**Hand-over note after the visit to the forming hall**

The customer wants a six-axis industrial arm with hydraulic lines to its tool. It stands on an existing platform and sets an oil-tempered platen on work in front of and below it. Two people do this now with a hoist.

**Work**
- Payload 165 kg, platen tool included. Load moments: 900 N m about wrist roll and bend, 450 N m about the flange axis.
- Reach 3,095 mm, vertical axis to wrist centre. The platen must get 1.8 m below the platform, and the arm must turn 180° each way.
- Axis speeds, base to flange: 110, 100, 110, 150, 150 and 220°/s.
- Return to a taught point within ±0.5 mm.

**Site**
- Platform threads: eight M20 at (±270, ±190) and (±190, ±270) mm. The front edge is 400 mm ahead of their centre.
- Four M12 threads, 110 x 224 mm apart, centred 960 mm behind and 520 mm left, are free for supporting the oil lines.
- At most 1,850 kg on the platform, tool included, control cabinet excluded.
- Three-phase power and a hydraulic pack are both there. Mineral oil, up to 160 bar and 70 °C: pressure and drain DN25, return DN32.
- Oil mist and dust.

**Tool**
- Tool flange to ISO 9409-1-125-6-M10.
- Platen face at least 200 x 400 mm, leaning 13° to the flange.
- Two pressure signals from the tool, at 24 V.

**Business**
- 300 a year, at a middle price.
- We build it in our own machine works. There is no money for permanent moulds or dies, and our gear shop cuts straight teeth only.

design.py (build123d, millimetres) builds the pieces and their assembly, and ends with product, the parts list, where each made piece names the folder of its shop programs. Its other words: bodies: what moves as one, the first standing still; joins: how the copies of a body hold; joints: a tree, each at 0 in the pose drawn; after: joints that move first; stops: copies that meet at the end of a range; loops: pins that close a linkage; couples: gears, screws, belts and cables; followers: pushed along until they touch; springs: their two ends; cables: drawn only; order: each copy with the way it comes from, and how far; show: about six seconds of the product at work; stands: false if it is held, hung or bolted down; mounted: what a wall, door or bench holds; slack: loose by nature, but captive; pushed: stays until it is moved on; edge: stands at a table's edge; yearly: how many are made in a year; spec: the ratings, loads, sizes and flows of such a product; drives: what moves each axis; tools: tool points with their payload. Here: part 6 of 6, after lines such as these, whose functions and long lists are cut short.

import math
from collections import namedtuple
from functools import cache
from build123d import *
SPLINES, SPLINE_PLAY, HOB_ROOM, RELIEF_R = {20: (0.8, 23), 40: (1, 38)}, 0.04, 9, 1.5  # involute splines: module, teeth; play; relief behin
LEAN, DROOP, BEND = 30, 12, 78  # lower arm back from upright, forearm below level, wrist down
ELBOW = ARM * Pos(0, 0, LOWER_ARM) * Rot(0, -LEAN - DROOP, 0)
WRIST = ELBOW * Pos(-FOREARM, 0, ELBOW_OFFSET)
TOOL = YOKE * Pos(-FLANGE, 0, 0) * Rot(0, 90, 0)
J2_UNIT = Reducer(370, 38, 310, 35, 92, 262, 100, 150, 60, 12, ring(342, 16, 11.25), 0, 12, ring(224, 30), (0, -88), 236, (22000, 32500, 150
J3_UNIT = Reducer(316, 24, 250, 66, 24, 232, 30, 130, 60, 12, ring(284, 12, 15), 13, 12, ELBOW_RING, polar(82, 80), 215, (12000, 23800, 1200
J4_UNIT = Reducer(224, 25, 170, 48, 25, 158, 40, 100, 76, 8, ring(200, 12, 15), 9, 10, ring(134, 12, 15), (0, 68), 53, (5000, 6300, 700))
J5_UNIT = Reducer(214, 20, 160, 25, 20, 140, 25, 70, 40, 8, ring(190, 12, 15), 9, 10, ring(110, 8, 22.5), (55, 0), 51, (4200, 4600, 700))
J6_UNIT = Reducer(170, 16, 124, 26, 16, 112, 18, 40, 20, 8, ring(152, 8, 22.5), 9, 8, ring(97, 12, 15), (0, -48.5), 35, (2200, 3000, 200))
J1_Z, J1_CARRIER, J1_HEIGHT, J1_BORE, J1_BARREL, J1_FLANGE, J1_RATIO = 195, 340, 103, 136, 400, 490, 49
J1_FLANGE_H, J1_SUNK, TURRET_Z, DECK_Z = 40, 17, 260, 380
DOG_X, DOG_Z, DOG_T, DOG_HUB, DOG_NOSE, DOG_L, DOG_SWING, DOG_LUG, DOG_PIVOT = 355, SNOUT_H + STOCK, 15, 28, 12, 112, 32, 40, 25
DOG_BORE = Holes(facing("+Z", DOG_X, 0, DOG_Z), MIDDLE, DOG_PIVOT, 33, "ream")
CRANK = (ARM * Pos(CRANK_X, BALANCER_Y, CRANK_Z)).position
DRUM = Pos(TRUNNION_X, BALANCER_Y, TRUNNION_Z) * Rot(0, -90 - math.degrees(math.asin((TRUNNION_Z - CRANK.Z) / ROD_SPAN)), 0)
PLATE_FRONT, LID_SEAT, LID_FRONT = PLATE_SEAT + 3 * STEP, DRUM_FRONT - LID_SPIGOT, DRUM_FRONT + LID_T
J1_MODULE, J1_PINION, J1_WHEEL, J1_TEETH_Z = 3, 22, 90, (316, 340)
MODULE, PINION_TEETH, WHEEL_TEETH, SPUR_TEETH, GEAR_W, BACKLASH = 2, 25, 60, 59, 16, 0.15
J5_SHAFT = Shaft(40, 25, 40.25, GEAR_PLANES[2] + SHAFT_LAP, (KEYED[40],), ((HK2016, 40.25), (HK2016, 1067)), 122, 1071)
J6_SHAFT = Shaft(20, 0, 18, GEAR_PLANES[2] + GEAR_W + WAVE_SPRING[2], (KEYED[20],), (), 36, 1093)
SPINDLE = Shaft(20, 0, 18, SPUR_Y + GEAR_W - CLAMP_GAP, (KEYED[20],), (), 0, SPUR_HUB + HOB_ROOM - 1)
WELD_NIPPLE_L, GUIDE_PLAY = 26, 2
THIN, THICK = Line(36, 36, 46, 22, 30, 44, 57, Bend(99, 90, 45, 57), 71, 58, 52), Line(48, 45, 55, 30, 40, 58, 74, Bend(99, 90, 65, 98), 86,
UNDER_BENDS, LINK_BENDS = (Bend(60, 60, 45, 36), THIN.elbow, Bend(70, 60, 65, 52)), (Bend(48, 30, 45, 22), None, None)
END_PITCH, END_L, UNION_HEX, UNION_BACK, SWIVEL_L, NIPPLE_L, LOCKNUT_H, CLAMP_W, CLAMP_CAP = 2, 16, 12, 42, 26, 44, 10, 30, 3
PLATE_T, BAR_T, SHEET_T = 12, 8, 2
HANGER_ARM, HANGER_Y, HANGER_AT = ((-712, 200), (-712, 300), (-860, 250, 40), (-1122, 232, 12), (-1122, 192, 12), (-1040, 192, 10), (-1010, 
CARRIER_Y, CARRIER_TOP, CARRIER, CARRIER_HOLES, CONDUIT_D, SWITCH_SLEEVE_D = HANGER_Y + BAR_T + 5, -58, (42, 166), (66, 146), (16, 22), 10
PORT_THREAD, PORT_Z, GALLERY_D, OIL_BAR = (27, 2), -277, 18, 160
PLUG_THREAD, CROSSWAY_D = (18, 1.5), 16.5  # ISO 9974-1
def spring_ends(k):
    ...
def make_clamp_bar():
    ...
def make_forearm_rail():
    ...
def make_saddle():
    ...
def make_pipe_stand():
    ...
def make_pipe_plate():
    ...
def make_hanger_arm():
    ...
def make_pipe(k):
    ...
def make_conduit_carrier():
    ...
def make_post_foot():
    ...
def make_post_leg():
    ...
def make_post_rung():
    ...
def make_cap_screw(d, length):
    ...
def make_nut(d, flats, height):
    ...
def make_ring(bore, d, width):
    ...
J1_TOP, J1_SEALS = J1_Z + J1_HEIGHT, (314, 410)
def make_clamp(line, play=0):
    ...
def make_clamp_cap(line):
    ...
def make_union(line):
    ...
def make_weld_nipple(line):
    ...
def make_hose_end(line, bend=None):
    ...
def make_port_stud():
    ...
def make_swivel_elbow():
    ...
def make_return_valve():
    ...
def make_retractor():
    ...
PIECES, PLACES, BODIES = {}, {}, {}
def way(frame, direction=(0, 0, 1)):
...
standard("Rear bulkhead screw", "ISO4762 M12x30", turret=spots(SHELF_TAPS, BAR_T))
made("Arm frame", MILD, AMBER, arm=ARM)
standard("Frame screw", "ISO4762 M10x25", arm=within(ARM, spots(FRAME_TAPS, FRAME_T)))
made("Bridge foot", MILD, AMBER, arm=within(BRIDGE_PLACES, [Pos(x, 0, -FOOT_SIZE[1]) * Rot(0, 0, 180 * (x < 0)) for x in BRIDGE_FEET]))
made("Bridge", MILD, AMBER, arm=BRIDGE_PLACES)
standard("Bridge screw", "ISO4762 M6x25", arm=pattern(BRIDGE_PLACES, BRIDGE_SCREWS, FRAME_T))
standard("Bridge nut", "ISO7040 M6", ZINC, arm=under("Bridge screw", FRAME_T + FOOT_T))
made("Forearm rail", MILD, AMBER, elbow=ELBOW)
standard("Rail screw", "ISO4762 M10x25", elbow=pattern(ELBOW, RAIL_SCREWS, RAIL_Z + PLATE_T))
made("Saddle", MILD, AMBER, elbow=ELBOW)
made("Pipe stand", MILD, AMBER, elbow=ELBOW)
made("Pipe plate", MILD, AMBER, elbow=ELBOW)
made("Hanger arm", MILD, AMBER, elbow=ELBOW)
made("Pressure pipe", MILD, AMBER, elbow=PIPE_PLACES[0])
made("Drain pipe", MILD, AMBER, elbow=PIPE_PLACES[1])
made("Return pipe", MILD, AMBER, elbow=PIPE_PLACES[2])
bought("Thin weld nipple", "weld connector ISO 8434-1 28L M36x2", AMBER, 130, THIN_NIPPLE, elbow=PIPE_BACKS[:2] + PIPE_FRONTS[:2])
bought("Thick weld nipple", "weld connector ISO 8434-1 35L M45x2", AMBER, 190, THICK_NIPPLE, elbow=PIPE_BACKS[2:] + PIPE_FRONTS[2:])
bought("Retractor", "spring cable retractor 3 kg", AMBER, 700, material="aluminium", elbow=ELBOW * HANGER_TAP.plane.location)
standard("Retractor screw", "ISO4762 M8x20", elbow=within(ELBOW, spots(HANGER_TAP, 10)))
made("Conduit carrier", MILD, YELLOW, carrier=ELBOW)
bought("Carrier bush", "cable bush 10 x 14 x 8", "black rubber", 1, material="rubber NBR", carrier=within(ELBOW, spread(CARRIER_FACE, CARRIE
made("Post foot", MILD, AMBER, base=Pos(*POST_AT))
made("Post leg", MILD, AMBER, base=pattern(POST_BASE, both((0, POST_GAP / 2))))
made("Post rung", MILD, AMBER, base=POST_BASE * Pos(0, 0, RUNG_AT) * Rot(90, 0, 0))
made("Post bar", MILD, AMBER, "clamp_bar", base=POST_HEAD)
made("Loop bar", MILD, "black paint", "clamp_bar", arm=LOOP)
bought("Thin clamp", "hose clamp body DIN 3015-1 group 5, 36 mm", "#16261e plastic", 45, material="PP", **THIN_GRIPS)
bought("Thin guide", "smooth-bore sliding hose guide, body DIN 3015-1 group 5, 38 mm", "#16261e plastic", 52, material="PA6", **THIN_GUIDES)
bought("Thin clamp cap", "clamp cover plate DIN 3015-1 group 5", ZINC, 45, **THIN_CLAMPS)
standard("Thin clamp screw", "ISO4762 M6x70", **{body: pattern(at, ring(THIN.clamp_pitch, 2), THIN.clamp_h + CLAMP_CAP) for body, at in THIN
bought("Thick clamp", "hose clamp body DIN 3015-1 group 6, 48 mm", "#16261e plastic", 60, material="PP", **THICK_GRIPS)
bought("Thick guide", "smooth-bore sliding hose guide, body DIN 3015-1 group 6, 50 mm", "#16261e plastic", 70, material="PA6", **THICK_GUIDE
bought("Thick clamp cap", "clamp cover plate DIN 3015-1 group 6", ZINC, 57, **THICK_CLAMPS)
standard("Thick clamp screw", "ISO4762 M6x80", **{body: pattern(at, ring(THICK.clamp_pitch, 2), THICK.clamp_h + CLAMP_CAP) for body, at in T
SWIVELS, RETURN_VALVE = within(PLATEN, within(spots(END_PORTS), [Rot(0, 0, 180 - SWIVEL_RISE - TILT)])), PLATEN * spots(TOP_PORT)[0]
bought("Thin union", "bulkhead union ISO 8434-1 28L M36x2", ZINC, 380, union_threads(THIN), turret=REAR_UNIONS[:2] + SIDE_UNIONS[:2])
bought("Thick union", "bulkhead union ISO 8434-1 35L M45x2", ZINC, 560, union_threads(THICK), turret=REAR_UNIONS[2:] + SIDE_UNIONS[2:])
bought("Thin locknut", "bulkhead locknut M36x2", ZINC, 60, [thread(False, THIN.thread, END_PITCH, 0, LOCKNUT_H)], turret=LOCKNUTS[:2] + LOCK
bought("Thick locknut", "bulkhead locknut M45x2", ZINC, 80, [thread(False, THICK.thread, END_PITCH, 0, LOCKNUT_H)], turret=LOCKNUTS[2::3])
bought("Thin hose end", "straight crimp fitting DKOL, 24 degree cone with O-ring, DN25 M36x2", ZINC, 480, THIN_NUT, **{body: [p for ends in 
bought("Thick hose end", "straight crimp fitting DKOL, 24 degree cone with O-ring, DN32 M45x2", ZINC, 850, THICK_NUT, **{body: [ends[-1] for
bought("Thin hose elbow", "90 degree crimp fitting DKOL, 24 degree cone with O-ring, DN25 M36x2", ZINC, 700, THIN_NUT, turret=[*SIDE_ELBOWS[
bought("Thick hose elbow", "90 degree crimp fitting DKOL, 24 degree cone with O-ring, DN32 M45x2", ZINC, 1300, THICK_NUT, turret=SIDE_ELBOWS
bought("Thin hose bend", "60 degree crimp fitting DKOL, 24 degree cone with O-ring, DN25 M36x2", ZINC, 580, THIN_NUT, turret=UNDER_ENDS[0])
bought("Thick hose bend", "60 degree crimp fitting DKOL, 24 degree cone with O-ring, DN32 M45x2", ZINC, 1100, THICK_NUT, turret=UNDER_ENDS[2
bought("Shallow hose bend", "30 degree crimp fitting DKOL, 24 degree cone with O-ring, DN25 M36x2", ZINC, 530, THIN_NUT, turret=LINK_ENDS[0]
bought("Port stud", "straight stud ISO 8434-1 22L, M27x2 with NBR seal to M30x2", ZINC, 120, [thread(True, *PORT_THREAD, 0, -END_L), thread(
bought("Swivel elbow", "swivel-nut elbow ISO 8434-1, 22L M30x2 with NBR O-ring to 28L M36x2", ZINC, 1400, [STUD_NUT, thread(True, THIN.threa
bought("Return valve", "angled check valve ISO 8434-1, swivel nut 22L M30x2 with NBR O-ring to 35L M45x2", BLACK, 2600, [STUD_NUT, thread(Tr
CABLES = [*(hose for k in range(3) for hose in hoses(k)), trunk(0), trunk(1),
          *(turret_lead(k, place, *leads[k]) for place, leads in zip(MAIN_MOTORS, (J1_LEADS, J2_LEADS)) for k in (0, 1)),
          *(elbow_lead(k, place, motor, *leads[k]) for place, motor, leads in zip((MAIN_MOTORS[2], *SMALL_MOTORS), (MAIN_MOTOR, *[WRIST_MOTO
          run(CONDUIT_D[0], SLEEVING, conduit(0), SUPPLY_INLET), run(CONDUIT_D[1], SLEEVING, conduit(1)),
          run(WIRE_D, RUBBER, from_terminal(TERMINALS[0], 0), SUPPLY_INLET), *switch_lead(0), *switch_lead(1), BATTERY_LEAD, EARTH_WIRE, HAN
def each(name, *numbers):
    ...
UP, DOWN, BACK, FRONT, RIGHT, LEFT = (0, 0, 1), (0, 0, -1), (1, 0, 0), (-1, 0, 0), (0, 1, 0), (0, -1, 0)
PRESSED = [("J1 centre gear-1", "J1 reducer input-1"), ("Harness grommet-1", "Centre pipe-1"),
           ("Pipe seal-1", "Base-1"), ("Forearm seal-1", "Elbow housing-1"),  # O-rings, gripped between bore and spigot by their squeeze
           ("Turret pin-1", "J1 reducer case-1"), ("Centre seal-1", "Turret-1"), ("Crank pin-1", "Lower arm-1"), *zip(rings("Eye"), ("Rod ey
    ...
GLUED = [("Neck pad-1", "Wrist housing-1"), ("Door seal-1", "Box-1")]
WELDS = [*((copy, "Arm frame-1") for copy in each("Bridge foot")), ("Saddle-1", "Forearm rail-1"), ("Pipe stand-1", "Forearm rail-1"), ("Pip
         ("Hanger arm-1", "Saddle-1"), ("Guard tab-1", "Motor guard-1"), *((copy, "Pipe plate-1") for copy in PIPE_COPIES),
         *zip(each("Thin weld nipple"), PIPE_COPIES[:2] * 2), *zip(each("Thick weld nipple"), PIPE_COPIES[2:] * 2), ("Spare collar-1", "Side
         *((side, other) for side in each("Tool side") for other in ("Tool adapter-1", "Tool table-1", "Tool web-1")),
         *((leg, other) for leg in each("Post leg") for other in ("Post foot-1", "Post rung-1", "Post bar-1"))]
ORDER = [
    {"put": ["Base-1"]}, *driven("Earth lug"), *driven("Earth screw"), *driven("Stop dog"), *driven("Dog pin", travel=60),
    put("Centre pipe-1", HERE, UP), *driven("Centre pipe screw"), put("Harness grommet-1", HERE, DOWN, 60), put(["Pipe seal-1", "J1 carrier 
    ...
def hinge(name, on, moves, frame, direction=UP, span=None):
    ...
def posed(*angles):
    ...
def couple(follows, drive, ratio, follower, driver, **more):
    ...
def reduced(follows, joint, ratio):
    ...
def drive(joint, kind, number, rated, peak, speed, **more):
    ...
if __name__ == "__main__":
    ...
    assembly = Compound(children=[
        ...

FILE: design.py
        *[place * make_forearm_rail() for place in PLACES["Forearm rail"]],  # Forearm rail
        *[place * make_cap_screw(10, 25) for place in PLACES["Rail screw"]],  # Rail screw
        *[place * make_saddle() for place in PLACES["Saddle"]],  # Saddle
        *[place * make_pipe_stand() for place in PLACES["Pipe stand"]],  # Pipe stand
        *[place * make_pipe_plate() for place in PLACES["Pipe plate"]],  # Pipe plate
        *[place * make_hanger_arm() for place in PLACES["Hanger arm"]],  # Hanger arm
        *[place * make_pipe(0) for place in PLACES["Pressure pipe"]],  # Pressure pipe
        *[place * make_pipe(1) for place in PLACES["Drain pipe"]],  # Drain pipe
        *[place * make_pipe(2) for place in PLACES["Return pipe"]],  # Return pipe
        *[place * make_weld_nipple(THIN) for place in PLACES["Thin weld nipple"]],  # Thin weld nipple
        *[place * make_weld_nipple(THICK) for place in PLACES["Thick weld nipple"]],  # Thick weld nipple
        *[place * make_retractor() for place in PLACES["Retractor"]],  # Retractor
        *[place * make_cap_screw(8, 20) for place in PLACES["Retractor screw"]],  # Retractor screw
        *[place * make_conduit_carrier() for place in PLACES["Conduit carrier"]],  # Conduit carrier
        *[place * make_ring(SWITCH_SLEEVE_D + 0.4, SWITCH_SLEEVE_D + 4, BAR_T) for place in PLACES["Carrier bush"]],  # Carrier bush
        *[place * make_post_foot() for place in PLACES["Post foot"]],  # Post foot
        *[place * make_post_leg() for place in PLACES["Post leg"]],  # Post leg
        *[place * make_post_rung() for place in PLACES["Post rung"]],  # Post rung
        *[place * make_clamp_bar() for place in PLACES["Post bar"]],  # Post bar
        *[place * make_clamp_bar() for place in PLACES["Loop bar"]],  # Loop bar
        *[place * make_clamp(THIN) for place in PLACES["Thin clamp"]],  # Thin clamp
        *[place * make_clamp(THIN, GUIDE_PLAY) for place in PLACES["Thin guide"]],  # Thin guide
        *[place * make_clamp_cap(THIN) for place in PLACES["Thin clamp cap"]],  # Thin clamp cap
        *[place * make_cap_screw(6, 70) for place in PLACES["Thin clamp screw"]],  # Thin clamp screw
        *[place * make_clamp(THICK) for place in PLACES["Thick clamp"]],  # Thick clamp
        *[place * make_clamp(THICK, GUIDE_PLAY) for place in PLACES["Thick guide"]],  # Thick guide
        *[place * make_clamp_cap(THICK) for place in PLACES["Thick clamp cap"]],  # Thick clamp cap
        *[place * make_cap_screw(6, 80) for place in PLACES["Thick clamp screw"]],  # Thick clamp screw
        *[place * make_union(THIN) for place in PLACES["Thin union"]],  # Thin union
        *[place * make_union(THICK) for place in PLACES["Thick union"]],  # Thick union
        *[place * make_nut(THIN.thread, THIN.flats, LOCKNUT_H) for place in PLACES["Thin locknut"]],  # Thin locknut
        *[place * make_nut(THICK.thread, THICK.flats, LOCKNUT_H) for place in PLACES["Thick locknut"]],  # Thick locknut
        *[place * make_hose_end(THIN) for place in PLACES["Thin hose end"]],  # Thin hose end
        *[place * make_hose_end(THICK) for place in PLACES["Thick hose end"]],  # Thick hose end
        *[place * make_hose_end(THIN, THIN.elbow) for place in PLACES["Thin hose elbow"]],  # Thin hose elbow
        *[place * make_hose_end(THICK, THICK.elbow) for place in PLACES["Thick hose elbow"]],  # Thick hose elbow
        *[place * make_hose_end(THIN, UNDER_BENDS[0]) for place in PLACES["Thin hose bend"]],  # Thin hose bend
        *[place * make_hose_end(THICK, UNDER_BENDS[2]) for place in PLACES["Thick hose bend"]],  # Thick hose bend
        *[place * make_hose_end(THIN, LINK_BENDS[0]) for place in PLACES["Shallow hose bend"]],  # Shallow hose bend
        *[place * make_port_stud() for place in PLACES["Port stud"]],  # Port stud
        *[place * make_swivel_elbow() for place in PLACES["Swivel elbow"]],  # Swivel elbow
        *[place * make_return_valve() for place in PLACES["Return valve"]],  # Return valve
    ])

product = {
    "name": "Six-axis shelf robot with hydraulic dress pack",
    "yearly": 300,
    "pieces": PIECES,
    "bodies": BODIES,
    "joins": [[*pair, "press"] for pair in PRESSED] + [[*pair, "weld"] for pair in WELDS] + [[*pair, "glue"] for pair in GLUED],
    "joints": [
        # The hoses follow J1 to J3 over their whole ranges by sliding in their guides. For J2 the shoulder loop draws up to 0.1 m from the elbow loop, which has 0.8 m
        # to spare at J3's worst. For J1 each arch draws up to 0.4 m, or 1.6 m when it lies round the arm, from a U that has 2.4 m to spare.
        # The wrist's ranges are those of the bare arm; the controller narrows them to what the hoses allow.
        hinge("J1", "base", "turret", Pos(0, 0, TURRET_Z), UP, [-180, 180]),
        hinge("J2", "turret", "arm", J2_CASE, UP, [0, 185]),  # -120 to +65 degrees from level
        hinge("J3", "arm", "elbow", J3_CASE, DOWN, [-26, 262]) | {"after": posed(0, 60)},  # leaning back, the forearm meets the balancer sooner
        hinge("J4", "elbow", "wrist", J4_CASE, DOWN, [-360, 360]) | {"after": posed(0, 0, 0)},
        hinge("J5", "wrist", "yoke", WRIST, RIGHT, [BEND - 125, BEND + 125]) | {"after": posed(0, 0, 0, 0)},
        hinge("J6", "yoke", "tool", J6_CASE, UP, [-360, 360]) | {"after": posed(0, 0, 0, 0, 0)},
        hinge("stop dog", "base", "dog", DOG_BORE.plane.location, UP, [-DOG_SWING, DOG_SWING]),
        # The carrier hangs on the retractor's wire and gives way to the tool; here it only turns on that wire
        hinge("conduit carrier", "elbow", "carrier", ELBOW * Pos(HANGER_AT[0], CARRIER_Y, CARRIER_TOP)) | {"slack": True},
        hinge("drum swing", "turret", "drum", DRUM, RIGHT, [-1, 20]),
        {"name": "rod stroke", "type": "slide", "on": "drum", "moves": "rod", "at": (DRUM * Pos(0, 0, LID_FRONT)).position, "axis": way(DRUM), "range": [-11, 430]},
        hinge("J1 gear", "turret", "j1_gear", Pos(0, 0, J1_TOP)), hinge("J1 rotor", "turret", "j1_rotor", J1_ROTOR),
        hinge("J2 rotor", "turret", "j2_rotor", MAIN_MOTORS[1]), hinge("J3 rotor", "elbow", "j3_rotor", MAIN_MOTORS[2]),
        *(hinge(f"J{k} rotor", "elbow", f"j{k}_rotor", rotor) for k, rotor in zip((4, 5, 6), ROTORS)),
        hinge("J4 shaft", "elbow", "j4_shaft", REAR_BEARING), hinge("J5 shaft", "wrist", "j5_shaft", NECK_BEARING), hinge("J6 shaft", "wrist", "j6_shaft", NECK_BEARING),
        hinge("J5 input", "wrist", "j5_input", J5_INPUT), hinge("cross spindle", "wrist", "cross", CROSS), hinge("idler spindle", "yoke", "idler", IDLER), hinge("J6 input", "yoke", "j6_input", J6_INPUT),
        hinge("J5 gear", "elbow", "j5_gear", REAR_BEARING), hinge("J6 gear", "elbow", "j6_gear", REAR_BEARING), hinge("cross gear", "yoke", "cross_gear", CROSS)],
    "followers": [{"joint": "stop dog", "between": ["Stop dog-1", "J1 stopper-1"], "pushed": True}],
    "stops": [{"joint": "stop dog", "at": side * DOG_SWING, "between": ["Stop dog-1", "Base-1"]} for side in (1, -1)],
    # The crank pin closes the balancer. The other three loops are splines, each of which makes a gear and its shaft turn as one past J4 or J5
    "loops": [{"between": ["rod", "arm"], "at": CRANK, "axis": RIGHT},
              *({"between": pair, "at": (frame * Pos(shaft.d / 2 - SPLINES[shaft.d][0], 0, shaft.spline + 6)).position, "axis": way(frame)}
                for *pair, frame, shaft in (("cross", "cross_gear", CROSS, SPINDLE), ("j6_gear", "j6_shaft", SHAFTS, J6_SHAFT), ("j5_gear", "j5_shaft", SHAFTS, J5_SHAFT)))],
    "couples": [
        reduced("J1 gear", "J1", -J1_RATIO), couple("J1 rotor", "J1 gear", J1_WHEEL / J1_PINION, "J1 pinion-1", "J1 centre gear-1"),
        reduced("J2 rotor", "J2", J2_UNIT.ratio), reduced("J3 rotor", "J3", J3_UNIT.ratio),
        reduced("J4 shaft", "J4", J4_UNIT.ratio), reduced("J5 input", "J5", J5_UNIT.ratio), reduced("J6 input", "J6", J6_UNIT.ratio),
        couple("J5 shaft", "J5 input", -1, *each("Large mitre gear")), couple("idler spindle", "J6 input", -1, *each("Small mitre gear", 3, 4)),
        couple("cross gear", "idler spindle", -1, *each("Wrist spur gear")), couple("J6 shaft", "cross spindle", -1, *each("Small mitre gear", 1, 2)),
        *(couple(f"J{k} rotor", wheel, WHEEL_TEETH / PINION_TEETH, f"J{k} pinion-1", f"J{k} centre gear-1") for k, wheel in ((4, "J4 shaft"), (5, "J5 gear"), (6, "J6 gear")))],
    "springs": [{"copy": f"{name} spring-1", "from": ["drum", (DRUM * Pos(0, 0, spring_ends(k)[1])).position], "to": ["rod", (DRUM * Pos(0, 0, spring_ends(k)[0])).position]}
                for k, name in enumerate(("Outer", "Middle", "Inner"))],
    # At full stretch, arm and payload put 10.3 kN m on J2. The balancer (53 N/mm, 39 kN at most) takes up to 6.2; the 3.4 to 4.7 kN m left in the working poses
    # are up to 25 of the motor's 30 N m. Top speeds are reached on little torque, not on the rated one.
    # Rated: the lesser of the reducer's rating and 0.8 of motor torque times ratio. The J6 motor turns with J5 as well as with J4
    "drives": [drive("J1", "Main", 1, 4800, 12000, 110), drive("J2", "Main", 2, 4900, 12000, 100), drive("J3", "Main", 3, 4900, 10000, 110),
               drive("J4", "Wrist", 1, 1200, 2800, 150), drive("J5", "Wrist", 2, 1100, 2700, 150, **{"with": "J4"}), drive("J6", "Wrist", 3, 600, 1500, 220, **{"with": "J4"})],
    "tools": [{"on": "Tool flange-1", "at": TOOL.position, "payload_kg": 165}],  # the platen tool counts toward it

    # Rails, all from the controller's cabinet through the three sockets (power of J1 and J2, power of J3 to J6, signals):
    #   motors    six servo amplifier channels, 3 x 240 V; J1 to J3 25 A rated and 75 A peak on 4 mm2, J4 to J6 12 A and 40 A on 2.5 mm2;
    #             each phase of J1 to J3 has two 40 A contacts, and each motor's own socket is rated for its peak
    #   brakes    90 V DC from the brake relays, 0.5 A each, a pair in each motor's power lead
    #   encoders  5 V 0.3 A each and a serial pair from the servo card, in each signal lead; 6 V from the battery case keeps the count
    #   tool      24 V 1 A and two robot inputs, by the signal trunk, the junction and the first conduit to the fused terminal board
    #   earth     from the power inlets to their own screw in the base, and by a core of each power lead to each motor's case
    # The cabinet holds the breaker and the fuses of each rail.
    # J1 and J2 have their leads straight from the inlets; J3 to J6 by the two trunks and the junction under the elbow.
    # The pressure switches hang on the terminal board by the second conduit.
    # Stop buttons on cabinet and pendant open two contactors ahead of the amplifiers and drop the brake relays.
    "cables": CABLES,
    "order": ORDER,
    "show": [{"move": posed(*angles), "seconds": seconds}
             for *angles, seconds in ((0, 45, 40, 0, 5, 0, 1.2), (15, 95, 65, 0, 30, 0, 1.3), (-20, 50, 55, 35, 50, -45, 1.8), (0, 0, 0, 0, 0, 0, 1.7))],
    "stands": False,
    "mounted": ["Base-1", "Post foot-1"],  # by the platform's eight M20 and four M12 bolts
    "edge": [-1, 0, 400],
    "spec": {"grams": 1480000 + 160000,
             "mates": [["Tool flange-1", "PCD 125"]],
             "flows": [{"of": "oil", "bar": OIL_BAR, "bore": CROSSWAY_D - 1, "in": (SWIVELS[0] * Pos(0, 0, -5)).position, "out": (RETURN_VALVE * Pos(0, 0, -5)).position}],
             "loads": [{"on": "Tool flange-1", "newtons": 1620}, {"in": "Tool block-1", "bar": OIL_BAR}, {"in": "Turret-1", "bar": 1.5}, {"in": "Elbow housing-1", "bar": 1.5}]},  # oil in the tool, grease in the joints
}
